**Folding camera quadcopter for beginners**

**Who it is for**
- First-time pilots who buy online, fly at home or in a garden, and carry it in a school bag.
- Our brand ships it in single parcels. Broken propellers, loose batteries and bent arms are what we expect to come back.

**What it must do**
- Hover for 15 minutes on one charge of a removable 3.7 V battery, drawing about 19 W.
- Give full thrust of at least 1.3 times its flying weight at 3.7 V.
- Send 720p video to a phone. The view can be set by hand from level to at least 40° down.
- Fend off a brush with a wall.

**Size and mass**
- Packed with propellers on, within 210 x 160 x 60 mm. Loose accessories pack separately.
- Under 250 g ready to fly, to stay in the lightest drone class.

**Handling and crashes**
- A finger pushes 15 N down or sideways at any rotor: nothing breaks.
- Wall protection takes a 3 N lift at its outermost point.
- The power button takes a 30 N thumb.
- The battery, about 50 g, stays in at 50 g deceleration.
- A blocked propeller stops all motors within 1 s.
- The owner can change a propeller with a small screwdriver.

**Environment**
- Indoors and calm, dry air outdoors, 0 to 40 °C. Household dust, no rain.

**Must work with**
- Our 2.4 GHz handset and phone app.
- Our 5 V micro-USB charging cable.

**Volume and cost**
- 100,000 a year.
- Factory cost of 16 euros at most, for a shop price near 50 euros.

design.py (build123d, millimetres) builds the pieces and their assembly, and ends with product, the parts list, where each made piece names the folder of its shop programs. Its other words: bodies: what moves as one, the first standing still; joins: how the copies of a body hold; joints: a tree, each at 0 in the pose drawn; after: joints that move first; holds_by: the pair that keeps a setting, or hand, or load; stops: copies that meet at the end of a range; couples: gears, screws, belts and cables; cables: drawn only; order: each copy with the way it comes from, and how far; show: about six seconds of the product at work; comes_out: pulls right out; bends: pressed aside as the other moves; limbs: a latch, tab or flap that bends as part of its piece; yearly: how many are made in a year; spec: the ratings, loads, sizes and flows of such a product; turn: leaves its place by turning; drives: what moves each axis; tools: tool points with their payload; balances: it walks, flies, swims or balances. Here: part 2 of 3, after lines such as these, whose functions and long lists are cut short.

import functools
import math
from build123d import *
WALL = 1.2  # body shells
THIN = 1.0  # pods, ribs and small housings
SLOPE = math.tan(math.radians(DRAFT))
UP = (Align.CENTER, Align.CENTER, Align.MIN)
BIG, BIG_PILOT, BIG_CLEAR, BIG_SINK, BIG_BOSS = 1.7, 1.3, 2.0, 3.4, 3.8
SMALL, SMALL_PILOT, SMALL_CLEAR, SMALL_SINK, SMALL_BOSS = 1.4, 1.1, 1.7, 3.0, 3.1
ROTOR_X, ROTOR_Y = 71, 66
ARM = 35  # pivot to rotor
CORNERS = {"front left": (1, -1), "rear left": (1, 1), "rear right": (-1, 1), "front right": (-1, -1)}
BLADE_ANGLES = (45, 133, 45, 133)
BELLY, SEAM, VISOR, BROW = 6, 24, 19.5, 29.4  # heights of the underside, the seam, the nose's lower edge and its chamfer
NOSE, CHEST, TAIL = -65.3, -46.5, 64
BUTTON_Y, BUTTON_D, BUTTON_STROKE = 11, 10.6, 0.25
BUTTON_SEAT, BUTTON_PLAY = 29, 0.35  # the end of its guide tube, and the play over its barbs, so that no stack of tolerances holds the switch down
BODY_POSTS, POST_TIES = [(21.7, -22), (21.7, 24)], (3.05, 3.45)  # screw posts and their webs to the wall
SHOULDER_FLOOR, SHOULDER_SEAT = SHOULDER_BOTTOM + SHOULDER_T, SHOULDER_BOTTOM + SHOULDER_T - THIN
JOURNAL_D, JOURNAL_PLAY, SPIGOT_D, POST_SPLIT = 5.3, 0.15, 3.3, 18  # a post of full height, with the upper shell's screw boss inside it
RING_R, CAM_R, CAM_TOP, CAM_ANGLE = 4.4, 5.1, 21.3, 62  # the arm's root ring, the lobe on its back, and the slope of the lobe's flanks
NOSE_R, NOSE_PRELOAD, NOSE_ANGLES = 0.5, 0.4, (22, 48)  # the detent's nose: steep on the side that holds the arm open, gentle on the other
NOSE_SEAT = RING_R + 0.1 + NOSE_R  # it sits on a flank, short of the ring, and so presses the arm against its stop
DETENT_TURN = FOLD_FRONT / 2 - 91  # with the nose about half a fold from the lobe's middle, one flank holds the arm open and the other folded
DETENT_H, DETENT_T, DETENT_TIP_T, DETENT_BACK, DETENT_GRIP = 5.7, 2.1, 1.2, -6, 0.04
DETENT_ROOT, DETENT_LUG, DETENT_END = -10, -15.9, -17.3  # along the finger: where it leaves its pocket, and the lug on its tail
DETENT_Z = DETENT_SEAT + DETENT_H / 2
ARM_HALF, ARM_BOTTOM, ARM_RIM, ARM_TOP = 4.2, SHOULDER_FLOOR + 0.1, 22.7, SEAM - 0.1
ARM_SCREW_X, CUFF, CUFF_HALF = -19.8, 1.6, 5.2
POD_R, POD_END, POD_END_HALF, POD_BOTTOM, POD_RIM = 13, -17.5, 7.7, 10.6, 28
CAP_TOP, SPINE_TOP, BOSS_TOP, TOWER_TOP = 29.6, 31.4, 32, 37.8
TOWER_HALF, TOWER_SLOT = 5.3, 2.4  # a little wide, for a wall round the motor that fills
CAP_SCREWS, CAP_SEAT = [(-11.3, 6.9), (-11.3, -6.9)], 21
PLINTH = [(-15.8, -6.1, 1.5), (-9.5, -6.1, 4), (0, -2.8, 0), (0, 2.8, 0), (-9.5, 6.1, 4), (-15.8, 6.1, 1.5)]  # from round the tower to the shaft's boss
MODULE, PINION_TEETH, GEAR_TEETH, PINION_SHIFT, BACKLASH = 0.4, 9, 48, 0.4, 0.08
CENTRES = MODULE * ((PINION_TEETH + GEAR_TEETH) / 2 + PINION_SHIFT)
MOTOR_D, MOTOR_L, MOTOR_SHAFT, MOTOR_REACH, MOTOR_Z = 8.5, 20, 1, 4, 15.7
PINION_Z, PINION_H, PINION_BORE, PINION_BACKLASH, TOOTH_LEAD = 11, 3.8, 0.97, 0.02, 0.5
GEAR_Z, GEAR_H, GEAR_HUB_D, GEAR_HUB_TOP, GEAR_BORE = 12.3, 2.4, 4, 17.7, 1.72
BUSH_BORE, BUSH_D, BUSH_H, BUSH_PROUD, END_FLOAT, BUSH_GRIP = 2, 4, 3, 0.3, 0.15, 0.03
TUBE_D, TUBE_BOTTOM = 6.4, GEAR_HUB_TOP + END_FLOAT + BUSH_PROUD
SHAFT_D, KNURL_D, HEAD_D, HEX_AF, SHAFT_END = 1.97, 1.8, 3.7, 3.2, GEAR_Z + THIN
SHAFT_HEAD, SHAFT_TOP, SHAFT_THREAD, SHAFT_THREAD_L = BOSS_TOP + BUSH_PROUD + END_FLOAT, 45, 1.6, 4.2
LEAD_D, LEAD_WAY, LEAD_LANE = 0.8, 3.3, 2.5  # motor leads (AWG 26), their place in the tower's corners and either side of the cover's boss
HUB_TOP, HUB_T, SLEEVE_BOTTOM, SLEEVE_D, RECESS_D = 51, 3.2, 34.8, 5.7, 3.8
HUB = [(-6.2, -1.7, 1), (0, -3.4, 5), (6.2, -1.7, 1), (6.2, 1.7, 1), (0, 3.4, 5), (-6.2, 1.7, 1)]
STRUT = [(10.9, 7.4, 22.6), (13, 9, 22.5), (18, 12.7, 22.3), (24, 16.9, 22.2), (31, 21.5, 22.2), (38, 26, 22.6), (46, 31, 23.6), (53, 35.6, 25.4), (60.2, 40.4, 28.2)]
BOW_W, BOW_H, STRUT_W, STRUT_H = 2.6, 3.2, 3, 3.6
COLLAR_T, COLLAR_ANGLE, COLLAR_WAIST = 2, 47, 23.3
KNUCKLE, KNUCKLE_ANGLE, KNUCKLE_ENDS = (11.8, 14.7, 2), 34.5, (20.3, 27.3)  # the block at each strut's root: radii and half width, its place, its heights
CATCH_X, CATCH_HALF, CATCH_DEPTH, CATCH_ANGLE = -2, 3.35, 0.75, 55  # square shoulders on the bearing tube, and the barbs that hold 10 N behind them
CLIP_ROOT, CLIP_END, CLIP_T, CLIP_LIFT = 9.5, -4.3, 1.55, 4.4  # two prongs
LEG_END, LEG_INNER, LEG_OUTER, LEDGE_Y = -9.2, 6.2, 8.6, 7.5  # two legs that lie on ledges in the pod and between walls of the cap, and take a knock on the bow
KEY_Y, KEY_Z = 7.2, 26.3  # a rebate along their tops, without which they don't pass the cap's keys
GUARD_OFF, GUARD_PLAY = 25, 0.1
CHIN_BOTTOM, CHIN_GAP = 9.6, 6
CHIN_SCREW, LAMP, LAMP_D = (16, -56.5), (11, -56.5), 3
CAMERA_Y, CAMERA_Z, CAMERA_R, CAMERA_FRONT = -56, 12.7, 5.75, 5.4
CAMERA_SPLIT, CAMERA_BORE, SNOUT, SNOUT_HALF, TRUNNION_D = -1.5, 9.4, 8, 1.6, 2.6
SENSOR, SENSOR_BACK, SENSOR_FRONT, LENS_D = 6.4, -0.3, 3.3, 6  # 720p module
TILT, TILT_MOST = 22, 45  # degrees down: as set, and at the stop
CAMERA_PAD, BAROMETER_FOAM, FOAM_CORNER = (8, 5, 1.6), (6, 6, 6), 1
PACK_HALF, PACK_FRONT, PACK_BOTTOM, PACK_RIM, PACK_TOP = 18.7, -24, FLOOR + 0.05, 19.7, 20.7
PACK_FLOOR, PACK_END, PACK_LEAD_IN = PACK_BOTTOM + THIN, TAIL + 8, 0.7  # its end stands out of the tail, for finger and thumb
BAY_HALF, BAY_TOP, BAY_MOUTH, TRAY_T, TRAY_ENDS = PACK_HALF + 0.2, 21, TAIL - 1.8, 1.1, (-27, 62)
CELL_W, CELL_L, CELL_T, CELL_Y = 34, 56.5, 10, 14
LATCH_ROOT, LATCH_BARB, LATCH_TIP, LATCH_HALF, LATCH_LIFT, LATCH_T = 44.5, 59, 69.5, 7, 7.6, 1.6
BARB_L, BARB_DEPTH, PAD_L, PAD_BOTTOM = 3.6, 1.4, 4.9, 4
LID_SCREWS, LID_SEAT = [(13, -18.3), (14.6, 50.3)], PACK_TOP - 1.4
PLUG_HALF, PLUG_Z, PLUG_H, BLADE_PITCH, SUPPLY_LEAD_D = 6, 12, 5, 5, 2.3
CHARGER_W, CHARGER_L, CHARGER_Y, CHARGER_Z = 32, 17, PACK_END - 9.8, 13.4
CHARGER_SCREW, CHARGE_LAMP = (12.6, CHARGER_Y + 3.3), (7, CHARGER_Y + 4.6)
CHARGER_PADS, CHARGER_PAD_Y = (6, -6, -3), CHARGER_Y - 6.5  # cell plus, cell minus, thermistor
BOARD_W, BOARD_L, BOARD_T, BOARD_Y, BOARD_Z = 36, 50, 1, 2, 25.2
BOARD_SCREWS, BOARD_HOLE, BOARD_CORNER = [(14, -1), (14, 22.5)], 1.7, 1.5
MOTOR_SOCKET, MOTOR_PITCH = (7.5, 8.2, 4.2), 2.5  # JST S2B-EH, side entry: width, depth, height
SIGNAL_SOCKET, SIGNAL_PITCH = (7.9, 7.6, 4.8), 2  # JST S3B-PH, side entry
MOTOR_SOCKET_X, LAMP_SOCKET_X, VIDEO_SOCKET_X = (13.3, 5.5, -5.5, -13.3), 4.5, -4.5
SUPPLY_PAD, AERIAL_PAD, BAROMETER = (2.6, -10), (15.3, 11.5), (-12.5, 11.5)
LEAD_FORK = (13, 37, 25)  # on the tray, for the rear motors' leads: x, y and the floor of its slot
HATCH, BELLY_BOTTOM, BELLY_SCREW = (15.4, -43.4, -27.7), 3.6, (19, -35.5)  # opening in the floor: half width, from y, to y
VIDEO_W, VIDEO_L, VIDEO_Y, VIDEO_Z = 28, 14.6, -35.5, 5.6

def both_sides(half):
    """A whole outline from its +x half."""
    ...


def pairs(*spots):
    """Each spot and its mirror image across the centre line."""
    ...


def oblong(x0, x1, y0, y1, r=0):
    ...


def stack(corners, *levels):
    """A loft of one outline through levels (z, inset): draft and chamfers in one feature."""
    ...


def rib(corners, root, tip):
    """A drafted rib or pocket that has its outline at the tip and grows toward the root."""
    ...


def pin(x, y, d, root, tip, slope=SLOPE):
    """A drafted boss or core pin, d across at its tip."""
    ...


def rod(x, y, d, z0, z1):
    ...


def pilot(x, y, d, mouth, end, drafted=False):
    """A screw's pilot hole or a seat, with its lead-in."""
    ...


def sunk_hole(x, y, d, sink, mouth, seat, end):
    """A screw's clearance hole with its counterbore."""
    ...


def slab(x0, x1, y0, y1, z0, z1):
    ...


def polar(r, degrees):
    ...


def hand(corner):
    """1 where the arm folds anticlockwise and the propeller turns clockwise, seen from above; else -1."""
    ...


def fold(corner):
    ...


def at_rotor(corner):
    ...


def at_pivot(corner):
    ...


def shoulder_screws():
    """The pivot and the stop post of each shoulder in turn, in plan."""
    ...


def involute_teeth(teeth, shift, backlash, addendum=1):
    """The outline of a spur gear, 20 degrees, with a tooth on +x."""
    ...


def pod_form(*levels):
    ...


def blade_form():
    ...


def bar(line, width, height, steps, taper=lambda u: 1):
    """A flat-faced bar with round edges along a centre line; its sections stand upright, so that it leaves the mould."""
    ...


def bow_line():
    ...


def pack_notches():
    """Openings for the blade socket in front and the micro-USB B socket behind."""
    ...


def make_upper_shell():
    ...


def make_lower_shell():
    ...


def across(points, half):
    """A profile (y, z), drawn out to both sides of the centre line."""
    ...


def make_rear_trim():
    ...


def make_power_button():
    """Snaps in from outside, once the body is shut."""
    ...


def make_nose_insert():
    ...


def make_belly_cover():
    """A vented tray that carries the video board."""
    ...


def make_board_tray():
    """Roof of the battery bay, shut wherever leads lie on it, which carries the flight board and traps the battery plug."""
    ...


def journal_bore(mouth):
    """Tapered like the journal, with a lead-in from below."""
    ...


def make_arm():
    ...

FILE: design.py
@functools.cache
def make_arm_cover():
    """Ends outside the pod, so that it goes on last, over the leads."""
    with BuildPart() as cover:
        add(stack(oblong(-ARM - ARM_HALF, POD_END - 0.5, -ARM_HALF, ARM_HALF, 0)[1:3] + [(-ARM - ARM_HALF, ARM_HALF, 4), (-ARM - ARM_HALF, -ARM_HALF, 4)], (ARM_RIM, 0), (ARM_TOP - 0.5, 0.02), (ARM_TOP, 0.6)))
        add(stack(oblong(POD_END - CUFF - 0.1, POD_END - 0.1, -CUFF_HALF - 0.1, CUFF_HALF + 0.1), (ARM_RIM, 0), (ARM_TOP + 0.7, 0.03), (ARM_TOP + 1.1, 0.35)))
        # Eye round the journal, locating tabs and screw boss
        add(journal_bore(ARM_RIM), mode=Mode.SUBTRACT)
        for side in (1, -1):
            add(rib(oblong(8 - ARM, 11 - ARM, side * 2.15, side * 3.05), ARM_RIM + 0.1, ARM_RIM - 1))
        add(pin(ARM_SCREW_X, 0, SMALL_BOSS, ARM_RIM + 0.1, ARM_BOTTOM + THIN))
        add(pilot(ARM_SCREW_X, 0, SMALL_PILOT, ARM_BOTTOM + THIN, ARM_RIM - 0.3), mode=Mode.SUBTRACT)
    return cover.part


def motor_room():
    """The motor's seat in the tower, with the ways for its leads."""
    top = MOTOR_Z + MOTOR_L
    with BuildPart() as room:
        add(pin(-CENTRES, 0, MOTOR_D + 0.02, CAP_SEAT + 0.3, top - 2.5, 1.3 * SLOPE))
        with Locations((-CENTRES, 0, CAP_SEAT)), PolarLocations(0, 2, angular_range=180):  # leaves four ribs that grip the can
            Box(2 * MOTOR_D, 0.9, MOTOR_L, align=UP, mode=Mode.SUBTRACT)
        add(pilot(-CENTRES, 0, MOTOR_D - 0.08, CAP_SEAT + 0.3, top))
        add(pin(-CENTRES, 0, MOTOR_D - 2, top, TOWER_TOP - THIN))
        for side in (1, -1):
            add(pin(-CENTRES - LEAD_WAY, side * LEAD_WAY, 1.5, CAP_SEAT, top + 0.3))
            add(Location((-CENTRES, 0, 0), (0, 0, side * 135)) * rib(oblong(2, 4.8, -0.6, 0.6), top - 1, TOWER_TOP - THIN))
    return room.part


@functools.cache
def make_pod_cap():
    x0, x1 = -CENTRES - TOWER_HALF, -CENTRES + TOWER_HALF
    tower = [(x0, -TOWER_HALF, 2), (x1, -TOWER_HALF, 3.6), (x1, TOWER_HALF, 3.6), (x0, TOWER_HALF, 2)]
    with BuildPart() as cap:
        add(pod_form((POD_RIM, 0.3), (POD_RIM + 0.7, 0.4), (POD_RIM + 1.15, 1), (CAP_TOP - 0.15, 2.6), (CAP_TOP, 5)))
        add(pod_form((POD_RIM, 3), (POD_RIM + 0.4, 4)), mode=Mode.SUBTRACT)
        add(stack(tower, (POD_RIM, 0), (TOWER_TOP - 1.9, 0.2), (TOWER_TOP - 0.7, 0.65), (TOWER_TOP, 1.5)))
        add(stack(PLINTH, (CAP_TOP - 0.9, 0), (SPINE_TOP - 0.4, 0.1), (SPINE_TOP, 0.5)))
        with BuildSketch(Plane.XZ):
            Polygon((0, CAP_TOP - 0.4), (3.7, CAP_TOP - 0.4), (3.6, BOSS_TOP - 0.6), (3, BOSS_TOP), (0, BOSS_TOP), align=None)
        revolve(axis=Axis.Z)
        add(rib(oblong(POD_END + 0.35, POD_END + 1.25, -ARM_HALF, ARM_HALF), POD_RIM + 0.1, ARM_RIM + 0.05))
        # Bearing tube with the guard's catch, a sleeve all round the motor, webs and screw bosses
        under = POD_RIM + 0.6
        add(pin(0, 0, TUBE_D, under, TUBE_BOTTOM))
        add(rib(oblong(CATCH_X, 0, -CATCH_HALF, CATCH_HALF), under, ARM_RIM))
        add(rib(oblong(POD_END + 1.2, -CENTRES - 1, -TOWER_HALF, TOWER_HALF, 0.5), POD_RIM + 0.3, ARM_RIM + 0.1))
        add(pin(-CENTRES, 0, MOTOR_D + 2.4, under, CAP_SEAT + 0.3) & rib(oblong(-CENTRES - 1.6, 0, -7, 7), under, CAP_SEAT))
        add(rib(oblong(-CENTRES + 4, -2.5, -0.5, 0.5), under, CAP_SEAT + 0.5))
        for x, y in CAP_SCREWS:
            add(pin(x, y, SMALL_BOSS, under, CAP_SEAT))
            add(rib(oblong(x - 1, x + 1, y * 0.65, y), under, CAP_SEAT + 0.5))
            add(pilot(x, y, SMALL_PILOT, CAP_SEAT, CAP_SEAT + 6), mode=Mode.SUBTRACT)
        # Walls either side of the guard's legs, and keys that turn away a guard that is upside down
        inner, outer = LEG_INNER - GUARD_PLAY, LEG_OUTER + GUARD_PLAY
        guides = [rib([(-10.5, 4.6, 0), (-7.7, 3.2, 0), (-6.2, inner - 0.6, 0), (-6.7, inner, 0), (-10.5, inner, 0)], under, ARM_RIM + 0.2),
                  rib([(-7, outer, 0), (5.2, outer, 0), (6, outer + 0.4, 0), (6, outer + THIN, 0), (-7, outer + THIN, 0)], under - 0.2, ARM_RIM + 0.2),
                  rib(oblong(3.5, 5.5, inner - 0.1, KEY_Y - 0.15), under, KEY_Z + 0.15)]
        add([*guides, *(guide.mirror(Plane.XZ) for guide in guides)])
        add(motor_room(), mode=Mode.SUBTRACT)
        seat = BUSH_H - BUSH_PROUD
        add([pilot(0, 0, BUSH_D - BUSH_GRIP, BOSS_TOP, BOSS_TOP - seat), pilot(0, 0, BUSH_D - BUSH_GRIP, TUBE_BOTTOM, TUBE_BOTTOM + seat), pin(0, 0, 3, TUBE_BOTTOM, BOSS_TOP)], mode=Mode.SUBTRACT)
        slot = rib(oblong(2.6, TOWER_HALF + 0.3, -TOWER_SLOT / 2, TOWER_SLOT / 2), TOWER_TOP + 1, SPINE_TOP + 0.3)
        add([Location((-CENTRES, 0, 0), (0, 0, angle)) * slot for angle in (0, 90, 180, 270)], mode=Mode.SUBTRACT)
    return cap.part


@functools.cache
def make_detent():
    """A tapered spring finger about the pivot, its middle at z = 0, drawn unbent with its nose into the lobe's flank."""
    steep, gentle = NOSE_ANGLES
    face, front = NOSE_PRELOAD - CAM_R - 0.2, DETENT_BACK + DETENT_T
    x, rise = polar(NOSE_R / math.sin(math.radians(steep + gentle) / 2), 90 + (gentle - steep) / 2)
    apex = NOSE_PRELOAD - NOSE_SEAT + rise
    heel, toe = (x + (apex - face) * math.tan(math.radians(angle)) for angle in (-steep, gentle))
    plan = [(DETENT_END, DETENT_BACK - 1.1, 0.3), (DETENT_LUG, DETENT_BACK - 1.1, 0.3), (DETENT_LUG, DETENT_BACK, 0), (DETENT_ROOT, DETENT_BACK, 0), (-0.2, face - DETENT_TIP_T, 0.6),
            (toe, face, 0), (x, apex, NOSE_R), (heel, face, 0), (DETENT_ROOT, front, 0), (DETENT_END, front, 0.3)]
    with BuildPart() as detent:
        add(stack(plan, (-DETENT_H / 2, 0.2), (0.3 - DETENT_H / 2, 0.03), (0, 0), (DETENT_H / 2 - 0.3, 0.03), (DETENT_H / 2, 0.2)))
    return detent.part


@functools.cache
def make_main_gear():
    """Its bore is blind: the shaft's end stops the press, and so sets the rotor's end float."""
    web, tip = GEAR_Z + THIN, MODULE * (GEAR_TEETH + 2)
    with BuildPart() as gear:
        with BuildSketch(Plane.XY.offset(GEAR_Z)):
            add(involute_teeth(GEAR_TEETH, 0, BACKLASH), rotation=180 / GEAR_TEETH)
        extrude(amount=GEAR_H)
        add(pin(0, 0, tip - 2 * TOOTH_LEAD, GEAR_Z, GEAR_Z + GEAR_H, slope=1), mode=Mode.INTERSECT)
        add(pin(0, 0, MODULE * GEAR_TEETH - 3.2, GEAR_Z + GEAR_H, web), mode=Mode.SUBTRACT)
        add(pin(0, 0, GEAR_HUB_D, web, GEAR_HUB_TOP))
        with Locations((0, 0, web)), PolarLocations(5.2, 6):
            Hole(1.7, THIN)
        add(pilot(0, 0, GEAR_BORE, GEAR_HUB_TOP, SHAFT_END), mode=Mode.SUBTRACT)
    return gear.part


@functools.cache
def make_pinion():
    """Its bore is blind, to stop the press clear of the motor, and its teeth have a lead-in for the main gear."""
    with BuildPart() as pinion:
        with BuildSketch():
            add(involute_teeth(PINION_TEETH, PINION_SHIFT, PINION_BACKLASH, addendum=0.9))  # topped, so that the tips keep a land
        extrude(amount=PINION_H)
        add(pin(0, 0, MODULE * (PINION_TEETH + 2) - TOOTH_LEAD, PINION_H, 0, slope=0.6), mode=Mode.INTERSECT)
        add(pilot(0, 0, PINION_BORE, PINION_H, MOTOR_Z - MOTOR_REACH - PINION_Z), mode=Mode.SUBTRACT)
    return pinion.part


def shaft_profile(journal):
    """Radius and height along the rotor shaft: knurled end, journal, collar."""
    return [(0, SHAFT_END), (KNURL_D / 2 - 0.2, SHAFT_END), (KNURL_D / 2, SHAFT_END + 0.35), (KNURL_D / 2, GEAR_HUB_TOP - 0.1), (journal / 2, GEAR_HUB_TOP + 0.1),
            (journal / 2, SHAFT_HEAD), (HEAD_D / 2, SHAFT_HEAD), (HEAD_D / 2, SHAFT_TOP - 0.4), (HEAD_D / 2 - 0.4, SHAFT_TOP), (0, SHAFT_TOP)]


@functools.cache
def make_rotor_shaft():
    with BuildPart() as shaft:
        with BuildSketch(Plane.XZ):
            Polygon(*shaft_profile(SHAFT_D), align=None)
        revolve(axis=Axis.Z)
        with BuildSketch(Plane.XY.offset(SLEEVE_BOTTOM)):  # the hexagon that drives the propeller, and its screw hole
            Circle(HEAD_D)
            RegularPolygon(HEX_AF / 2, 6, major_radius=False, mode=Mode.SUBTRACT)
        extrude(amount=SHAFT_TOP - SLEEVE_BOTTOM, mode=Mode.SUBTRACT)
        with Locations((0, 0, SHAFT_TOP)):
            Hole(SHAFT_THREAD / 2, SHAFT_THREAD_L)
            Hole(1.25 / 2, SHAFT_THREAD_L + 1)
    return shaft.part


@functools.cache
def make_propeller_a():
    """Turns anticlockwise, seen from above; z = 0 is the hub's top."""
    seat, bottom = SHAFT_TOP - HUB_TOP, SLEEVE_BOTTOM - HUB_TOP
    with BuildPart() as propeller:
        add(stack(HUB, (-HUB_T, 0), (-0.35, 0), (0, 0.35)))
        add(pin(0, 0, SLEEVE_D, -1, bottom))
        with PolarLocations(0, 2):
            add(blade_form())
        add(pin(0, 0, RECESS_D, 0, seat + WALL), mode=Mode.SUBTRACT)
        add(rod(0, 0, SHAFT_THREAD + 0.2, seat, seat + WALL), mode=Mode.SUBTRACT)
        with BuildSketch(Plane.XY.offset(seat)):  # hexagon socket
            RegularPolygon(HEX_AF / 2 + 0.03, 6, major_radius=False)
        extrude(amount=bottom - seat, taper=-0.55, mode=Mode.SUBTRACT)
    return propeller.part


@functools.cache
def make_propeller_b():
    """Turns clockwise."""
    with BuildPart() as propeller:
        add(make_propeller_a())
        mirror(about=Plane.XZ, mode=Mode.REPLACE)
    return propeller.part


def clip_plan():
    """One prong: its barb has a gentle lead-in and a steep holding face."""
    inner, crest = CATCH_HALF + GUARD_PLAY, CATCH_HALF - CATCH_DEPTH
    heel = CATCH_X - 0.05
    tip = heel - (inner - crest) / math.tan(math.radians(CATCH_ANGLE))
    return [(POD_R - 1.5, inner, 0), (POD_R - 1.5, inner + CLIP_T, 0), (CLIP_END, inner + CLIP_T, 0.4), (CLIP_END, inner + 0.1, 0), (tip - 0.2, crest, 0), (tip, crest, 0), (heel, inner, 0)]


@functools.cache
def make_guard():
    bottom, top = ARM_RIM + GUARD_PLAY, POD_RIM - GUARD_PLAY
    levels = (bottom, 0.01), (COLLAR_WAIST, 0), (top, 0.06)
    leg = stack(oblong(LEG_END, POD_R - 3.6, LEG_INNER, LEG_OUTER, 0.7), *levels) - rib(oblong(LEG_END - 1, 6, LEG_INNER - 1, KEY_Y), top, KEY_Z)
    (near, far, half), (foot, head) = KNUCKLE, KNUCKLE_ENDS
    knuckle = Rot(0, 0, KNUCKLE_ANGLE) * stack(oblong(near, far, -half, half, 0.6), (foot, 0.35), (foot + 0.4, 0.04), (COLLAR_WAIST - 0.3, 0), (head - 0.8, 0.07), (head, 0.6))
    strut = (bar(STRUT, STRUT_W, STRUT_H, 12, lambda u: 1 - 0.22 * u**3) + knuckle) - pin(0, 0, 2 * (POD_R + GUARD_PLAY), foot - 1, bottom)
    with BuildPart() as guard:
        with BuildSketch(Plane.XZ):
            r0, r1 = POD_R - COLLAR_T, POD_R
            Polygon((r0 + 0.03, bottom), (r1 - 0.03, bottom), (r1, COLLAR_WAIST), (r1 - 0.05, top - 0.3), (r1 - 0.35, top), (r0 + 0.05, top), (r0, COLLAR_WAIST), align=None)
        revolve(axis=Axis.Z)
        (x0, y0), (x1, y1) = polar(POD_R - 3, COLLAR_ANGLE - 0.6), polar(POD_R + 3, COLLAR_ANGLE - 0.6)
        add(stack([(x0, -y0, 0), (x1, -y1, 0), (20, 0, 0), (x1, y1, 0), (x0, y0, 0)], (bottom - 1, 0.04), (COLLAR_WAIST, 0), (top + 1, 0.06)), mode=Mode.INTERSECT)
        for part in (stack(clip_plan(), *levels), leg, strut):
            add([part, part.mirror(Plane.XZ)])
        add(bar(bow_line(), BOW_W, BOW_H, 32, lambda u: 1 - 0.2 * (2 * u - 1) ** 8))
    return guard.part


# Camera, about its pivot: z is the line of sight, y is up


@functools.cache
def make_camera_housing():
    r, bore = CAMERA_R, CAMERA_BORE / 2
    with BuildPart() as housing:
        with BuildSketch(Plane.XZ):
            Polygon((bore + 0.05, CAMERA_SPLIT), (r - 0.1, CAMERA_SPLIT), (r, 0), (r - 0.06, CAMERA_FRONT - 0.4), (r - 0.45, CAMERA_FRONT), (4.4, CAMERA_FRONT),
                    (LENS_D / 2 + 0.05, SENSOR_FRONT + THIN), (LENS_D / 2 + 0.05, SENSOR_FRONT), (bore - 0.02, SENSOR_FRONT), align=None)
        revolve(axis=Axis.Z)
        # Trunnions, and ribs that square the sensor
        for side in (1, -1):
            with Locations(Plane((side * (bore + 0.3), 0, 0), z_dir=(side, 0, 0))):
                Cylinder(TRUNNION_D / 2, CHIN_GAP + 1.5 - bore - 0.3, align=UP)
        key = rib(oblong(SENSOR / 2 + 0.1, bore + 0.3, -0.5, 0.5), SENSOR_FRONT + 0.1, 0.6)
        add([Rot(0, 0, angle) * key for angle in (0, 90, 180, 270)])
    return housing.part


@functools.cache
def make_camera_back():
    """Closes the housing, holds the sensor down and leads its cable out."""
    r, bore, room = CAMERA_R - 0.1, CAMERA_BORE / 2, CAMERA_BORE / 2 - THIN
    with BuildPart() as back:
        with BuildSketch(Plane.XZ):
            with BuildLine():
                Polyline((0, -5.6), (0, SENSOR_BACK), (bore, SENSOR_BACK), (bore + 0.02, CAMERA_SPLIT), (r, CAMERA_SPLIT))
                ThreePointArc((r, CAMERA_SPLIT), (3.6, -4.5), (0, -5.6))
            make_face()
        revolve(axis=Axis.Z)
        add(rib(oblong(-3, 3, -SNOUT_HALF, SNOUT_HALF, 0.5), -3, -SNOUT))
        with BuildSketch(Plane.XZ):
            Polygon((0, 0), (0, -4.4), (1.8, -4.1), (room - 0.1, -2.8), (room, 0), align=None)
        revolve(axis=Axis.Z, mode=Mode.SUBTRACT)
        add(rib(oblong(-2, 2, -0.55, 0.55), -3, -SNOUT - 0.1), mode=Mode.SUBTRACT)
    return back.part


# Battery pack


def pack_plan():
    return both_sides([(PACK_HALF, PACK_FRONT, 1.6), (PACK_HALF, PACK_END, 4.5)])


def pack_form(wall=0):
    """The case, its lower edge chamfered as a lead-in, or the room in it behind a wall."""
    levels = [(PACK_BOTTOM + wall, wall)] if wall else [(PACK_BOTTOM, PACK_LEAD_IN), (PACK_BOTTOM + PACK_LEAD_IN, 0)]
    return stack(pack_plan(), *((z, inset + SLOPE * (PACK_RIM - z)) for z, inset in [*levels, (PACK_RIM + wall, wall)]))


def pad_hollow(wall=0):
    """Cores out the latch's thumb pad from inside."""
    return rib(oblong(1.3 - wall - LATCH_HALF, LATCH_HALF - 1.3 + wall, LATCH_TIP - PAD_L + 1.2 - wall, LATCH_TIP - 1.3 + wall), PACK_FLOOR + 1, PAD_BOTTOM + WALL - wall)


@functools.cache
def make_battery_case():
    with BuildPart() as case:
        add(pack_form())
        add(pack_form(THIN), mode=Mode.SUBTRACT)
        # Latch: a finger of the floor with its barb, and a ribbed thumb pad behind the tail that hooks a nail; 5 N free it
        barb, pad = PACK_BOTTOM - BARB_DEPTH, LATCH_TIP - PAD_L
        add(slab(-LATCH_HALF - 1, LATCH_HALF + 1, LATCH_ROOT, LATCH_TIP + 1, PACK_BOTTOM - 1, PACK_FLOOR + 1), mode=Mode.SUBTRACT)
        add(slab(-LATCH_HALF, LATCH_HALF, LATCH_ROOT - 1.5, LATCH_TIP, PACK_BOTTOM, PACK_BOTTOM + LATCH_T))
        add(across([(LATCH_BARB - BARB_L, PACK_BOTTOM), (LATCH_BARB - 0.5, barb), (LATCH_BARB, barb), (LATCH_BARB, PACK_BOTTOM)], LATCH_HALF - 0.2))
        add(rib(oblong(0.2 - LATCH_HALF, LATCH_HALF - 0.2, pad, LATCH_TIP - 0.1, 0.5), PACK_BOTTOM, PAD_BOTTOM))
        for y in (pad + 0.6, pad + 2.4, pad + 4.2):
            add(stack(oblong(0.8 - LATCH_HALF, LATCH_HALF - 0.8, y - 0.5, y + 0.5), (PAD_BOTTOM - 0.4, 0.2), (PAD_BOTTOM, 0)))
        add(pad_hollow(), mode=Mode.SUBTRACT)
        # Wall behind the cell, connector seat, and bosses for the charger and the lid
        cell_end = CELL_Y + CELL_L / 2
        add(rib(oblong(-14, 14, cell_end + 0.7, cell_end + 1.6), PACK_FLOOR - 0.1, PACK_RIM - 3))
        add(pack_notches(), mode=Mode.SUBTRACT)
        for side in (1, -1):
            add(rib(oblong(side * 4.6, side * 5.6, PACK_FRONT + 0.7, PACK_FRONT + 7.5), PACK_FLOOR - 0.1, PLUG_Z))
            add(rib(oblong(side * 4.5, side * 7.5, PACK_FRONT + 7.15, PACK_FRONT + 8.1), PACK_FLOOR - 0.1, PLUG_Z + PLUG_H))
        for x, y in pairs(CHARGER_SCREW):
            add(pin(x, y, SMALL_BOSS, PACK_FLOOR - 0.1, CHARGER_Z))
            add(pilot(x, y, SMALL_PILOT, CHARGER_Z, PACK_FLOOR + 0.2), mode=Mode.SUBTRACT)
            add(pin(x, CHARGER_Y - CHARGER_L / 2 + 1.5, 1.6, PACK_FLOOR - 0.1, CHARGER_Z))
        for x, y in pairs(*LID_SCREWS):
            add(pin(x, y, SMALL_BOSS, PACK_FLOOR - 0.1, LID_SEAT - THIN))
            add(pilot(x, y, SMALL_PILOT, LID_SEAT - THIN, LID_SEAT - 6.5), mode=Mode.SUBTRACT)
    return case.part


@functools.cache
def make_battery_lid():
    with BuildPart() as lid:
        add(stack(pack_plan(), (PACK_RIM, 0), (PACK_TOP - 0.4, 0.02), (PACK_TOP, 0.4)))
        for side in (1, -1):  # lips that locate and stiffen it, and rails that take up the play under the bay's roof
            for y0, y1 in ((PACK_FRONT + 2.5, PACK_FRONT + 9), (CELL_Y + CELL_L / 2 + 3, PACK_END - 4.5)):
                add(rib(oblong(side * (PACK_HALF - 2), side * (PACK_HALF - THIN - 0.08), y0, y1), PACK_RIM + 0.1, PACK_RIM - 2))
            add(rib(oblong(side * 9, side * 15, PACK_FRONT + THIN + 0.08, PACK_FRONT + 2), PACK_RIM + 0.1, PACK_RIM - 1.2))
            add(stack(oblong(side * 14, side * 16.4, LATCH_BARB - 4, TAIL + 0.5), (PACK_TOP, 0), (BAY_TOP - 0.1, 0.6)))
        for y in (PACK_END - 2.8, PACK_END - 1.1):  # finger ribs
            add(stack(oblong(-12, 12, y - 0.55, y + 0.55, 0.5), (PACK_TOP, 0), (PACK_TOP + 0.7, 0.2)))
        add(rib(oblong(-PLUG_HALF, PLUG_HALF, PACK_FRONT + 0.1, PACK_FRONT + THIN), PACK_RIM + 0.1, PLUG_Z + PLUG_H))
        add(rib(oblong(-4.3, 4.3, PACK_END - THIN, PACK_END - 0.1), PACK_RIM + 0.1, CHARGER_Z + 4.4))
        for x, y in pairs(*LID_SCREWS):
            add(pin(x, y, SMALL_SINK + 1.9, PACK_RIM + 0.1, LID_SEAT - THIN))
            add(sunk_hole(x, y, SMALL_CLEAR, SMALL_SINK, PACK_TOP, LID_SEAT, LID_SEAT - THIN), mode=Mode.SUBTRACT)
        with Locations((*CHARGE_LAMP, PACK_TOP)):  # window over the charging lamp
            Hole(1.5, THIN)
        with BuildSketch(Plane.XY.offset(PACK_RIM)):  # vents over the charger; the air comes in round the latch
            with Locations((-2.6, CHARGER_Y)), GridLocations(2.6, 0, 5, 1):
                SlotOverall(9, 1.2, rotation=90)
        extrude(amount=THIN, mode=Mode.SUBTRACT)
    return lid.part


def bare_board(width, length, holes):
    with BuildPart() as board:
        with BuildSketch():
            RectangleRounded(width, length, BOARD_CORNER)
            with Locations(*holes):
                Circle(BOARD_HOLE / 2, mode=Mode.SUBTRACT)
        extrude(amount=BOARD_T)
    return board.part


def make_flight_board():
    return bare_board(BOARD_W, BOARD_L, [(x, y - BOARD_Y) for x, y in pairs(*BOARD_SCREWS)])


def make_charger_board():
    return bare_board(CHARGER_W, CHARGER_L, [(x, y - CHARGER_Y) for x, y in pairs(CHARGER_SCREW)])


def foam_pad(width, length, thickness):
    with BuildPart() as pad:
        with BuildSketch():
            RectangleRounded(width, length, FOAM_CORNER)
        extrude(amount=thickness)
    return pad.part


def make_barometer_foam():
    """Bare open-cell foam with no adhesive, which the hood presses down over the sensor, so that it breathes through it."""
    return foam_pad(*BAROMETER_FOAM)


def make_camera_pad():
    """Squeezed by a third between the nose plate and the camera, which it holds at any tilt."""
    return foam_pad(*CAMERA_PAD)


# Bought parts


def pan_screw(d, length, head_d, head_h, point):
    with BuildPart() as screw:
        with BuildSketch(Plane.XZ):
            Polygon((0, -length), (d / 2 - point * 0.5, -length), (d / 2, point - length), (d / 2, 0), (head_d / 2, 0), (head_d / 2, head_h * 0.55), (head_d * 0.34, head_h), (0, head_h), align=None)
        revolve(axis=Axis.Z)
        with Locations((0, 0, head_h)), PolarLocations(0, 2, angular_range=180):
            Box(head_d * 0.55, d * 0.22, head_h, mode=Mode.SUBTRACT)
    return screw.part


def make_shoulder_screw():
    return pan_screw(BIG, 8, 3.2, 1.4, 1.36)


def make_body_screw():
    return pan_screw(BIG, 6, 3.2, 1.4, 1.36)


def make_small_screw():
    return pan_screw(SMALL, 5, 2.7, 1.16, 1.12)


def make_propeller_screw():
    return pan_screw(SHAFT_THREAD, 4, 3.2, 1.3, 0.2)


def make_motor_can():
    """Shaft end down, its front face at z = 0."""
    with BuildPart() as can:
        Cylinder(MOTOR_D / 2, MOTOR_L, align=UP)
        fillet(can.edges().group_by(Axis.Z)[0], 0.4)
        Cylinder(1.5, 1)
        with Locations((0, 0, MOTOR_L)):
            Cylinder(MOTOR_D / 2 - 0.5, 0.8, mode=Mode.SUBTRACT)
        with Locations((0, 0, -0.5)):
            Cylinder(MOTOR_SHAFT / 2 + 0.03, MOTOR_L - 1.5, align=UP, mode=Mode.SUBTRACT)
    return can.part


def make_motor_shaft():
    with BuildPart() as shaft:
        with Locations((0, 0, -MOTOR_REACH)):
            Cylinder(MOTOR_SHAFT / 2, MOTOR_REACH + MOTOR_L - 3, align=UP)
        chamfer(shaft.edges().group_by(Axis.Z)[0], 0.1)
        with Locations((0, 0, 0.2 - MOTOR_REACH)), PolarLocations(0, 4, angular_range=180):  # straight knurl under the pinion
            Box(MOTOR_SHAFT + 0.04, 0.12, MOTOR_REACH - 1.2, align=UP)
    return shaft.part


def make_reverse_motor_can():
    """Outside like the other; its brushes are set for the other way."""
    return make_motor_can()


def make_reverse_motor_shaft():
    return make_motor_shaft()


def make_bush():
    with BuildPart() as bush:
        Cylinder(BUSH_D / 2, BUSH_H, align=UP)
        chamfer(bush.edges().filter_by(GeomType.CIRCLE), 0.2)
        Hole(BUSH_BORE / 2)
    return bush.part


def make_camera_sensor():
    with BuildPart() as sensor:
        with Locations((0, 0, SENSOR_BACK)):
            Box(SENSOR, SENSOR, SENSOR_FRONT - SENSOR_BACK, align=UP)
        with Locations((0, 0, SENSOR_FRONT)):
            Cylinder(LENS_D / 2, THIN, align=UP)
    return sensor.part


def make_camera_lens():
    with BuildPart() as lens:
        with BuildSketch(Plane.XZ):
            with BuildLine():
                Polyline((0, 0.7), (0, 0), (2.2, 0), (2.2, 0.2))
                ThreePointArc((2.2, 0.2), (1.1, 0.58), (0, 0.7))
            make_face()
        revolve(axis=Axis.Z)
    return lens.part


def make_video_board():
    with BuildPart() as board:
        Box(VIDEO_W, VIDEO_L, 0.8, align=UP)
        with Locations((4, 2, 0.8)):
            Box(15, 9, 1.8, align=UP)  # radio and encoder under their shield
        with Locations((0, -VIDEO_L / 2 + 2, 0.8)):
            Box(7, 3, 1.2, align=UP)  # camera socket, 0.5 mm pitch
        with Locations((-9, -3, 0.8)):
            Box(4, 4, 1, align=UP)
    return board.part


def make_lamp():
    """3 mm LED, its flange on z = 0."""
    with BuildPart() as lamp:
        Cylinder(1.9, 1, align=UP)
        Cylinder(LAMP_D / 2, 3.7, align=UP)
        with Locations((0, 0, 3.7)):
            Sphere(1.49)
        with Locations((1.25, 0, -2), (-1.25, 0, -2)):
            Box(0.5, 0.5, 4)
    return lamp.part


def make_cell():
    with BuildPart() as cell:
        with Locations((0, 2.25, 0)):
            Box(CELL_W, CELL_L - 4.5, CELL_T, align=UP)
        fillet(cell.edges().filter_by(Axis.Y), 3)
        with Locations((0, 2.25 - CELL_L / 2, CELL_T / 2)):
            Box(CELL_W - 4, 4.5, 3.6)  # protection board and thermistor, under tape
    return cell.part


def make_battery_socket():
    """Its mouth at y = 0, its underside at z = 0; without the spring contacts in its slots"""
    with BuildPart() as socket:
        with Locations((0, 3.55, 0)):
            Box(2 * PLUG_HALF, 6.9, PLUG_H, align=UP)
        with Locations((0, THIN + 0.7, 0)):
            Box(2 * PLUG_HALF + 2.4, 1, PLUG_H, align=UP)
        with Locations((0, 0, PLUG_H / 2)), GridLocations(BLADE_PITCH, 0, 2, 1):
            Box(0.8, 11, 3.6, mode=Mode.SUBTRACT)
    return socket.part


def make_battery_plug():
    """Its mating face at y = 0; its flange drops in between the bulkhead and the keepers."""
    with BuildPart() as plug:
        with Locations((0, -2.5, 0)):
            Box(2 * PLUG_HALF, 5, PLUG_H, align=UP)
        with Locations((0, -THIN - 0.65, 0)):
            Box(2 * PLUG_HALF + 2.4, 1, PLUG_H, align=UP)
        with Locations((0, -1, PLUG_H / 2)), GridLocations(BLADE_PITCH, 0, 2, 1):
            Box(0.6, 12, 3)
    return plug.part


def side_socket(width, depth, height):
    """Its mouth at y = 0, facing -y; without its pins"""
    with BuildPart() as socket:
        with Locations((0, depth / 2, 0)):
            Box(width, depth, height, align=UP)
        with Locations((0, 0, 0.6)):
            Box(width - 1.2, 9, height - 1.3, align=UP, mode=Mode.SUBTRACT)
            Box(1.2, 7, height, align=UP, mode=Mode.SUBTRACT)
    return socket.part


def side_plug(width, _depth, height):
    with BuildPart() as plug:
        with Locations((0, 1.25, 0.6)):
            Box(width - 1.16, 6.5, height - 1.3, align=UP)
            Box(1.1, 4.4, height - 0.6, align=UP)  # key
        with Locations((0, -1.6, 0.3)):
            Box(width - 0.1, 0.8, height - 0.3, align=UP)
    return plug.part


def make_motor_socket():
    return side_socket(*MOTOR_SOCKET)


def make_motor_plug():
    return side_plug(*MOTOR_SOCKET)


def make_signal_socket():
    return side_socket(*SIGNAL_SOCKET)


def make_signal_plug():
    return side_plug(*SIGNAL_SOCKET)


def make_switch_body():
    with BuildPart() as body:
        Box(6, 6, 3.5, align=UP)
        with GridLocations(7.5, 4.5, 2, 2):
            Box(1.5, 0.7, 0.3, align=UP)
        with Locations((0, 0, 3.5)):
            Hole(1.8, 1 + BUTTON_STROKE)
    return body.part


def make_switch_plunger():
    with BuildPart() as plunger:
        with Locations((0, 0, 2.5)):
            Cylinder(1.75, 2.5, align=UP)
    return plunger.part


# Places

ARMS = list(CORNERS.values())
BOARD_TOP = BOARD_Z + BOARD_T
BOARD_FRONT, BOARD_REAR = BOARD_Y - BOARD_L / 2, BOARD_Y + BOARD_L / 2
FLIP = Rot(180, 0, 0)
AT_CAMERA = Location((0, CAMERA_Y, CAMERA_Z), (90 + TILT, 0, 0))

AT_BLADES = [Location((sx * ROTOR_X, sy * ROTOR_Y, 0), (0, 0, angle)) for (sx, sy), angle in zip(ARMS, BLADE_ANGLES)]
AT_MOTORS = [at_rotor(c) * Pos(-CENTRES, 0, 0) for c in ARMS]
AT_MOTOR_SOCKETS = [Location((x, BOARD_FRONT if sy < 0 else BOARD_REAR, BOARD_TOP), (0, 0, 0 if sy < 0 else 180)) for (_, sy), x in zip(ARMS, MOTOR_SOCKET_X)]
AT_SIGNAL_SOCKETS = [Pos(x, BOARD_FRONT, BOARD_TOP) for x in (LAMP_SOCKET_X, VIDEO_SOCKET_X)]


def point(place, x=0, y=0, z=0):
    return [round(v, 3) for v in (place * Pos(x, y, z)).position]


def way(place, x, y, z):
    return [round(v, 4) for v in ((place * Pos(x, y, z)).position - place.position).normalized()]


def copies(name, *numbers):
    return [f"{name}-{n}" for n in numbers]


def propeller_of(n):
    return f"Propeller {'B' if hand(ARMS[n - 1]) > 0 else 'A'}-{(n + 1) // 2}"


def motor_of(n, part):
    """Each motor turns against its propeller as seen from above, and so with it as seen from its own shaft end."""
    return f"{'Motor' if hand(ARMS[n - 1]) > 0 else 'Reverse motor'} {part}-{(n + 1) // 2}"


def clips(name):
    return [f"{name} clip {k}" for k in (1, 2)]


def motor_lead(name, corner, socket, side):
    """One lead: down a corner of the tower, along the arm, round the journal and through the shoulder to its plug; side 1 is plus, on pin 1."""
    arm, rotor, pivot, h = f"{name} arm", at_rotor(corner), at_pivot(corner), hand(corner)
    lane = h * 0.45 + side * 0.45  # the two leads side by side
    on = lambda body, place, at, toward: [body, point(place, *at), way(place, *toward)]
    run = [on(arm, rotor, (-CENTRES - 1, side, MOTOR_Z + MOTOR_L - 0.4), (-1, side, 1.2)),
           on(arm, rotor, (-CENTRES - 2.6, side * 2.6, MOTOR_Z + MOTOR_L + 0.6), (-1, side, 0)),
           on(arm, rotor, (-CENTRES - LEAD_WAY, side * LEAD_WAY, MOTOR_Z + MOTOR_L - 0.4), (0, 0, -1)),
           on(arm, rotor, (-CENTRES - LEAD_WAY, side * LEAD_WAY, ARM_RIM + 0.6), (0, 0, -1)),
           on(arm, rotor, (POD_END, side * LEAD_LANE, 20.6), (-1, 0, -0.1)),
           on(arm, rotor, (ARM_SCREW_X - 3.5, side * LEAD_LANE, 20.4), (-1, 0, 0)),
           on(arm, pivot, (7.6, side * 0.8, 21.4), (-1, h * 0.1, 0.3)),
           on(arm, pivot, (3.6, h * 1.7 + lane * 1.2, 21.9), (-0.6, h * 0.8, 0)),
           on("body", pivot, (-0.5, h * 3.2 + lane, 22), (-1, 0, 0)),
           on("body", pivot, (-9.5, lane - h * 0.3, 22.4), (-1, -h * 0.3, 0.1)),
           on("body", pivot, (-17, lane - h * 0.9, 23.2), (-1, 0, 0.15)),
           *([on("body", Location(), (corner[0] * LEAD_FORK[0], LEAD_FORK[1] - side * corner[0] * LEAD_D / 2, LEAD_FORK[2] + 1), (-corner[0], 0, 0.2))] if corner[1] > 0 else []),
           on("body", socket, (side * MOTOR_PITCH / 2, -4, 2), (0, 1, 0)),
           on("body", socket, (side * MOTOR_PITCH / 2, -2, 2), (0, 1, 0))]
    colours = ("red", "blue") if h > 0 else ("white", "black")
    return {"d": LEAD_D, "finish": f"{colours[side < 0]} plastic", "through": run}


def lead(d, colour, *run, body="body"):
    return {"d": d, "finish": f"{colour} plastic", "through": [[body, list(at), list(toward)] for at, toward in run]}


def supply_lead(side, colour):
    x, y, z, over = side * BLADE_PITCH / 2, PACK_FRONT - 5, PLUG_Z + PLUG_H / 2, 32.6
    bend = (over - z) / 2
    return lead(SUPPLY_LEAD_D, colour, ((x, y, z), (0, -1, 0)), ((x, y - bend, z + bend), (0, 0, 1)), ((x, y, over), (0, 1, 0)), ((side * SUPPLY_PAD[0], SUPPLY_PAD[1] - 7, over + 0.4), (0, 1, 0)),
                ((side * SUPPLY_PAD[0], SUPPLY_PAD[1], BOARD_TOP), (0, 0, -1)))


def lamp_lead(side, leg):
    """Each lamp's anode has its own pin; both cathodes share the middle one."""
    x, pin_x = side * (LAMP[0] + leg * 1.25), LAMP_SOCKET_X + (SIGNAL_PITCH * side if leg > 0 else 0.3 * side)
    return lead(0.6, "red" if leg > 0 else "black", ((x, LAMP[1], VISOR + WALL + 5), (0, 0, 1)), ((x, LAMP[1] + 4, 29), (0, 1, 0)),
                ((pin_x, BOARD_FRONT - 7, BOARD_TOP + 2.4), (0, 1, 0)), ((pin_x, BOARD_FRONT - 2, BOARD_TOP + 2.4), (0, 1, 0)))


def video_lead(k, colour):
    x = VIDEO_SOCKET_X + SIGNAL_PITCH * (k - 1)
    return lead(0.7, colour, ((-11.5 + 1.5 * k, VIDEO_Y + 2, VIDEO_Z + 0.8), (0, 0, 1)), ((-11.5 + 1.5 * k, VIDEO_Y + 1, 18), (0, 0, 1)),
                ((x, BOARD_FRONT - 5, BOARD_TOP + 2.4), (0, 1, 0)), ((x, BOARD_FRONT - 2, BOARD_TOP + 2.4), (0, 1, 0)))


def cell_lead(side, colour):
    z = PLUG_Z + PLUG_H / 2
    return lead(SUPPLY_LEAD_D, colour, ((side * BLADE_PITCH / 2, CELL_Y - CELL_L / 2, z - 0.6), (0, -1, 0)), ((side * BLADE_PITCH / 2, PACK_FRONT + 7, z - 0.6), (0, -1, 0)), body="battery")


def charge_lead(x, pad_x, colour):
    """From the cell's protection board, over the cell's rounded edge, to the charger."""
    front, side, z = CELL_Y - CELL_L / 2, math.copysign(1, x), PACK_RIM - 0.9
    return lead(0.6, colour, ((side * 13, front + 1.5 + abs(x) - 16, PACK_FLOOR + 6.8), (0, 0, 1)), ((x, front + 7, z), (0, 1, 0)), ((x, front + CELL_L - 3, z), (0, 1, 0)),
                ((x - side * 6, front + CELL_L + 3, z), (-side, 0.4, 0)), ((pad_x, CHARGER_PAD_Y - 3.5, z - 0.6), (0, 1, -0.2)), ((pad_x, CHARGER_PAD_Y, CHARGER_Z + BOARD_T), (0, 0, -1)), body="battery")


def put(names, way_in=(0, 0, 1), travel=30):
    return {"put": names if isinstance(names, list) else [names], "from": list(way_in), "travel": travel}


DOWN = (0, 0, -1)


def arm_steps(n):
    """The cap carries the whole drive, and goes into the arm as one. Its leads, with their plug, then drop into the open channel either side of the divider, and the cover goes on last."""
    motor = [{"put": [motor_of(n, "can"), motor_of(n, "shaft")]}, put(f"Pinion-{n}", DOWN, 8)]
    drive = [{"put": [f"Pod cap-{n}"]}, put(f"Bush-{2 * n - 1}", DOWN, 8), put(f"Bush-{2 * n}", travel=10), put(f"@motor {n}", DOWN), put(f"Rotor shaft-{n}"), put(f"Main gear-{n}", DOWN, 10)]
    arm = [{"put": [f"Arm-{n}"]}, put(f"@drive {n}"), put(copies("Small screw", 3 * n - 2, 3 * n - 1), DOWN, 20), put(f"Arm cover-{n}"), put(f"Small screw-{3 * n}", DOWN, 15)]
    return [{"group": f"motor {n}", "steps": motor}, {"group": f"drive {n}", "steps": drive}, {"group": f"arm {n}", "steps": arm}, put(f"@arm {n}", travel=35)]


def made(folder, material, finish="#26272a plastic", **more):
    return {"folder": folder, "material": material, "finish": finish, **more}


def bought(name, material, finish, grams):
    return {"bought": name, "material": material, "finish": finish, "grams": grams}


if __name__ == "__main__":
    arm, cover, cap, detent, guard = make_arm(), make_arm_cover(), make_pod_cap(), make_detent(), make_guard()
    can, spindle, pinion, gear, shaft, bush = make_motor_can(), make_motor_shaft(), make_pinion(), make_main_gear(), make_rotor_shaft(), make_bush()
    small, body_screw, shoulder_screw, propeller_screw, lamp = make_small_screw(), make_body_screw(), make_shoulder_screw(), make_propeller_screw(), make_lamp()
    motor_socket, motor_plug, signal_socket, signal_plug = make_motor_socket(), make_motor_plug(), make_signal_socket(), make_signal_plug()
    arm_screws = [*((x, y, CAP_SEAT - THIN) for x, y in CAP_SCREWS), (ARM_SCREW_X, 0, ARM_BOTTOM)]
    assembly = Compound(children=[
        Location() * make_lower_shell(),  # Lower shell-1
        Location() * make_upper_shell(),  # Upper shell-1
        Location() * make_rear_trim(),  # Rear trim-1
        Location() * make_power_button(),  # Power button-1
        Location() * make_nose_insert(),  # Nose insert-1
        Location() * make_belly_cover(),  # Belly cover-1
        Location() * make_board_tray(),  # Board tray-1
        *[at_rotor(c) * arm for c in ARMS],  # Arm
        *[at_rotor(c) * cover for c in ARMS],  # Arm cover
        *[at_rotor(c) * cap for c in ARMS],  # Pod cap
        *[at_rotor(c) * guard for c in ARMS],  # Guard
        *[at_pivot(c) * Location((0, 0, DETENT_Z), (90 - 90 * hand(c), 0, DETENT_TURN)) * detent for c in ARMS],  # Detent
        *[place * Pos(0, 0, MOTOR_Z) * can for place in AT_MOTORS[::2]],  # Motor can
        *[place * Pos(0, 0, MOTOR_Z) * spindle for place in AT_MOTORS[::2]],  # Motor shaft
        *[place * Pos(0, 0, MOTOR_Z) * make_reverse_motor_can() for place in AT_MOTORS[1::2]],  # Reverse motor can
        *[place * Pos(0, 0, MOTOR_Z) * make_reverse_motor_shaft() for place in AT_MOTORS[1::2]],  # Reverse motor shaft
        *[place * Pos(0, 0, PINION_Z) * pinion for place in AT_MOTORS],  # Pinion
        *[at_rotor(c) * gear for c in ARMS],  # Main gear
        *[at_rotor(c) * Pos(0, 0, z) * bush for c in ARMS for z in (TUBE_BOTTOM - BUSH_PROUD, BOSS_TOP + BUSH_PROUD - BUSH_H)],  # Bush
        *[place * shaft for place in AT_BLADES],  # Rotor shaft
        *[place * Pos(0, 0, HUB_TOP) * make_propeller_a() for place in AT_BLADES[1::2]],  # Propeller A
        *[place * Pos(0, 0, HUB_TOP) * make_propeller_b() for place in AT_BLADES[::2]],  # Propeller B
        *[place * Pos(0, 0, SHAFT_TOP + WALL) * propeller_screw for place in AT_BLADES],  # Propeller screw
        AT_CAMERA * make_camera_housing(),  # Camera housing-1
        AT_CAMERA * make_camera_back(),  # Camera back-1
        Pos(0, CAMERA_Y, VISOR) * FLIP * make_camera_pad(),  # Camera pad-1
        AT_CAMERA * make_camera_sensor(),  # Camera sensor-1
        AT_CAMERA * Pos(0, 0, SENSOR_FRONT + THIN) * make_camera_lens(),  # Camera lens-1
        *[Pos(x, y, VISOR + WALL + 1) * FLIP * lamp for x, y in pairs(LAMP)],  # Lamp
        Pos(0, VIDEO_Y, VIDEO_Z) * make_video_board(),  # Video board-1
        Pos(0, BOARD_Y, BOARD_Z) * make_flight_board(),  # Flight board-1
        Pos(*BAROMETER, BOARD_TOP) * make_barometer_foam(),  # Barometer foam-1
        Pos(0, BUTTON_Y, BOARD_TOP) * make_switch_body(),  # Switch body-1
        Pos(0, BUTTON_Y, BOARD_TOP) * make_switch_plunger(),  # Switch plunger-1
        *[place * motor_socket for place in AT_MOTOR_SOCKETS],  # Motor socket
        *[place * motor_plug for place in AT_MOTOR_SOCKETS],  # Motor plug
        *[place * signal_socket for place in AT_SIGNAL_SOCKETS],  # Signal socket
        *[place * signal_plug for place in AT_SIGNAL_SOCKETS],  # Signal plug
        Pos(0, PACK_FRONT, PLUG_Z) * make_battery_plug(),  # Battery plug-1
        Location() * make_battery_case(),  # Battery case-1
        Location() * make_battery_lid(),  # Battery lid-1
        Pos(0, CELL_Y, PACK_FLOOR) * make_cell(),  # Cell-1
        Pos(0, PACK_FRONT, PLUG_Z) * make_battery_socket(),  # Battery socket-1
        Pos(0, CHARGER_Y, CHARGER_Z) * make_charger_board(),  # Charger board-1
        *[at_rotor(c) * Pos(*at) * FLIP * small for c in ARMS for at in arm_screws],  # Small screw
        *[Pos(x, y, VISOR + WALL) * small for x, y in pairs(CHIN_SCREW)],  # Small screw
        *[Pos(x, y, BOARD_TOP) * small for x, y in pairs(*BOARD_SCREWS)],  # Small screw
        *[Pos(x, y, BELLY - WALL) * FLIP * small for x, y in pairs(BELLY_SCREW)],  # Small screw
        *[Pos(x, y, CHARGER_Z + BOARD_T) * small for x, y in pairs(CHARGER_SCREW)],  # Small screw
        *[Pos(x, y, LID_SEAT) * small for x, y in pairs(*LID_SCREWS)],  # Small screw
        *[Pos(x, y, SHOULDER_SEAT) * FLIP * shoulder_screw for x, y in shoulder_screws()],  # Shoulder screw
        *[Pos(x, y, BAY_TOP - WALL) * FLIP * body_screw for x, y in pairs(*BODY_POSTS)],  # Body screw
    ])

EACH = [(n, name, corner) for n, (name, corner) in enumerate(CORNERS.items(), 1)]
RATIO = GEAR_TEETH / PINION_TEETH
MOTOR = "8520 brushed coreless motor, clockwise, 3.7 V 8 W, 53000 rpm, knurled 1 mm shaft, red and blue leads cut to 95 mm"
REVERSE_MOTOR = "8520 brushed coreless motor, anticlockwise, 3.7 V 8 W, 53000 rpm, knurled 1 mm shaft, white and black leads cut to 95 mm"
MOTOR_LIMIT = 3  # amperes, held by the flight board
CAMERA = "camera module 720p, 6.4 x 6.4, lens 6, flat cable 0.5 pitch"
SWITCH = "tactile switch 6 x 6 x 5, surface mount, 1.6 N"
NESTED = 35  # folded, all propellers lie at this angle, clear of each other
PARKED = {name: 2880 + hand(c) * (BLADE_ANGLES[n - 1] - NESTED) % 180 for n, name, c in EACH}

product = {
    "name": "Folding camera quadcopter",
    "yearly": 100000,
    "pieces": {
        "Lower shell": made("lower_shell", "ABS"),
        "Upper shell": made("upper_shell", "ABS", "#38393c plastic"),
        "Rear trim": made("rear_trim", "ABS", "#e6c60a plastic"),
        "Power button": made("power_button", "ABS", "#38393c plastic"),
        "Nose insert": made("nose_insert", "PC", "#2c2d31 plastic"),  # smoked, so that the lamps shine through
        "Belly cover": made("belly_cover", "ABS"),
        "Board tray": made("board_tray", "ABS"),
        "Arm": made("arm", "ABS"),
        "Arm cover": made("arm_cover", "ABS"),
        "Pod cap": made("pod_cap", "ABS"),
        "Guard": made("guard", "PP"),
        "Detent": made("detent", "acetal (POM)", flexible=True),
        "Pinion": made("pinion", "PA6", "white plastic"),
        "Main gear": made("main_gear", "acetal (POM)", "white plastic"),
        "Rotor shaft": made("rotor_shaft", "bolt steel 23MnB4", "blackened steel"),
        "Propeller A": made("propeller_a", "PP", "#38393c plastic"),
        "Propeller B": made("propeller_b", "PP", "#38393c plastic"),
        "Camera housing": made("camera_housing", "ABS"),
        "Camera back": made("camera_back", "ABS"),
        "Camera pad": made("camera_pad", "foam", "black foam"),
        "Battery case": made("battery_case", "ABS"),
        "Battery lid": made("battery_lid", "ABS"),
        "Flight board": made("flight_board", "FR4", "green"),
        "Charger board": made("charger_board", "FR4", "green"),
        "Barometer foam": made("barometer_foam", "foam", "black foam"),
        "Motor can": bought(MOTOR, "steel, nickel plated", "nickel", 5.5),
        "Motor shaft": bought(MOTOR, "stainless steel", "steel", 0.13),
        "Reverse motor can": bought(REVERSE_MOTOR, "steel, nickel plated", "nickel", 5.5),
        "Reverse motor shaft": bought(REVERSE_MOTOR, "stainless steel", "steel", 0.13),
        "Bush": bought("sintered bronze bush 2 x 4 x 3, oiled", "sintered bronze", "bronze", 0.19),
        "Camera sensor": bought(CAMERA, "plastic, silicon", "black plastic", 0.6),
        "Camera lens": bought(CAMERA, "glass", "#2a3550 plastic", 0.02),
        "Video board": bought("Wi-Fi video module 720p, 2.4 GHz, 3.7 V 1 W, printed antenna", "FR4, tinplate", "#1c4c9c plastic", 2.5),
        "Lamp": {"bought": "LED 3", "finish": "clear"},
        "Switch body": bought(SWITCH, "PA6", "black plastic", 0.25),
        "Switch plunger": bought(SWITCH, "acetal", "grey plastic", 0.03),
        "Motor socket": bought("socket JST S2B-EH, 2 poles, 3 A", "PA66, brass", "white plastic", 0.18),
        "Motor plug": bought("plug JST EHR-2, crimped on its leads", "PA66, bronze", "white plastic", 0.1),
        "Signal socket": bought("socket JST S3B-PH, 3 poles, 2 A", "PA66, brass", "white plastic", 0.2),
        "Signal plug": bought("plug JST PHR-3, crimped on its leads", "PA66, bronze", "white plastic", 0.14),
        "Battery plug": bought("battery blade plug, 2 poles, 5 mm pitch, 15 A", "PA66, brass", "black plastic", 0.7),
        "Battery socket": bought("battery blade socket, 2 poles, 5 mm pitch, 15 A", "PA66, bronze", "black plastic", 0.8),
        "Cell": bought("high-rate lithium polymer pouch cell 103452, 3.7 V, 1600 mAh, 20C, with 20 A protection board and thermistor", "foil pouch, lithium polymer", "silver foil", 36),
        "Small screw": {"bought": "TAPPING 1.4x5"},
        "Body screw": {"bought": "TAPPING 1.7x6"},
        "Shoulder screw": {"bought": "TAPPING 1.7x8"},
        "Propeller screw": {"bought": "ISO7045 M1.6x4", "finish": "blackened steel"},
    },
    "bodies": {
        "body": ["Lower shell-1"],
        **{f"{name} arm": [f"Arm-{n}", f"Arm cover-{n}", f"Pod cap-{n}", motor_of(n, "can"), *copies("Bush", 2 * n - 1, 2 * n), *copies("Small screw", 3 * n - 2, 3 * n - 1, 3 * n)] for n, name, _ in EACH},
        **{f"{name} rotor": [f"Rotor shaft-{n}", f"Main gear-{n}", propeller_of(n), f"Propeller screw-{n}"] for n, name, _ in EACH},
        **{f"{name} armature": [motor_of(n, "shaft"), f"Pinion-{n}"] for n, name, _ in EACH},
        **{f"{name} guard": [f"Guard-{n}"] for n, name, _ in EACH},
        "camera": ["Camera housing-1", "Camera back-1", "Camera sensor-1", "Camera lens-1"],
        "button": ["Power button-1", "Switch plunger-1"],
        "battery": ["Battery case-1", "Battery lid-1", "Cell-1", "Battery socket-1", "Charger board-1", *copies("Small screw", *range(21, 27))],
    },
    # Gears sit on knurls; bushes and motors are shut in both ways as well as pressed. The plugs hold by their own friction latches
    "joins": [
        *(join for n, _, _ in EACH for join in (
            [f"Bush-{2 * n - 1}", f"Pod cap-{n}", "press"], [f"Bush-{2 * n}", f"Pod cap-{n}", "press"], [motor_of(n, "can"), f"Pod cap-{n}", "press"],
            [f"Pinion-{n}", motor_of(n, "shaft"), "press"], [f"Main gear-{n}", f"Rotor shaft-{n}", "press"], [f"Detent-{n}", "Lower shell-1", "press"],
            [f"Propeller screw-{n}", f"Rotor shaft-{n}", "glue"],  # thread lock, which a screwdriver undoes
            [f"Motor socket-{n}", "Flight board-1", "solder"], [f"Motor plug-{n}", f"Motor socket-{n}", "press"])),
        *(join for n in (1, 2) for join in (
            [f"Signal socket-{n}", "Flight board-1", "solder"], [f"Signal plug-{n}", f"Signal socket-{n}", "press"], [f"Lamp-{n}", "Lower shell-1", "glue"])),
        ["Rear trim-1", "Upper shell-1", "glue"],
        ["Camera back-1", "Camera housing-1", "glue"],
        ["Camera lens-1", "Camera sensor-1", "glue"],
        ["Camera pad-1", "Lower shell-1", "glue"],  # self-adhesive
        ["Switch body-1", "Flight board-1", "solder"],
        ["Video board-1", "Belly cover-1", "glue"],  # double-sided tape
        ["Cell-1", "Battery case-1", "glue"],  # double-sided tape
    ],
    "joints": [
        # The detent keeps the arm on its stop up to 65 mN m and lets go at 135 (nearly 4 N at the pod), against 9 from the drive at its peak
        *({"name": f"{name} fold", "type": "hinge", "on": "body", "moves": f"{name} arm", "at": point(at_pivot(c), z=POST_SPLIT), "axis": [0, 0, hand(c)], "range": [0, fold(c)],
           "holds_by": [f"Detent-{n}", f"Arm-{n}"], "after": {f"{name} guard.slide": GUARD_OFF, f"{name} guard.turn": fold(c) / 2}} for n, name, c in EACH),
        *({"name": f"{name} rotor", "type": "hinge", "on": f"{name} arm", "moves": f"{name} rotor", "at": point(at_rotor(c), z=POD_RIM), "axis": [0, 0, -hand(c)]} for _, name, c in EACH),
        *({"name": f"{name} motor", "type": "hinge", "on": f"{name} arm", "moves": f"{name} armature", "at": point(AT_MOTORS[n - 1], z=MOTOR_Z), "axis": [0, 0, -hand(c)]} for n, name, c in EACH),
        # A guard is fast on its arm until it is pulled straight out
        *({"name": f"{name} guard", "type": "turn-slide", "on": f"{name} arm", "moves": f"{name} guard", "at": point(at_pivot(c), z=COLLAR_WAIST), "axis": way(at_rotor(c), 1, 0, 0), "about": [0, 0, -hand(c)],
           "range": {"slide": [0, GUARD_OFF], "turn": [0, fold(c)]}, "comes_out": True, "after": {**dict.fromkeys(clips(name), CLIP_LIFT), f"{name} guard.slide": GUARD_OFF}} for _, name, c in EACH),
        {"name": "camera tilt", "type": "hinge", "on": "body", "moves": "camera", "at": point(AT_CAMERA), "axis": [1, 0, 0], "range": [-TILT, TILT_MOST - TILT], "holds_by": ["Camera pad-1", "Camera housing-1"]},
        # Below 0 only the button lifts through its play, and the plunger stays
        {"name": "power", "type": "slide", "on": "body", "moves": "button", "at": [0, BUTTON_Y, BUTTON_SEAT], "axis": [0, 0, -1], "range": [-BUTTON_PLAY, BUTTON_STROKE], "holds_by": ["Switch plunger-1", "Switch body-1"]},
        {"name": "battery", "type": "slide", "on": "body", "moves": "battery", "at": [0, CELL_Y, PLUG_Z], "axis": [0, 1, 0], "range": [0, TAIL - PACK_FRONT + 2], "comes_out": True, "after": {"latch": LATCH_LIFT}},
    ],
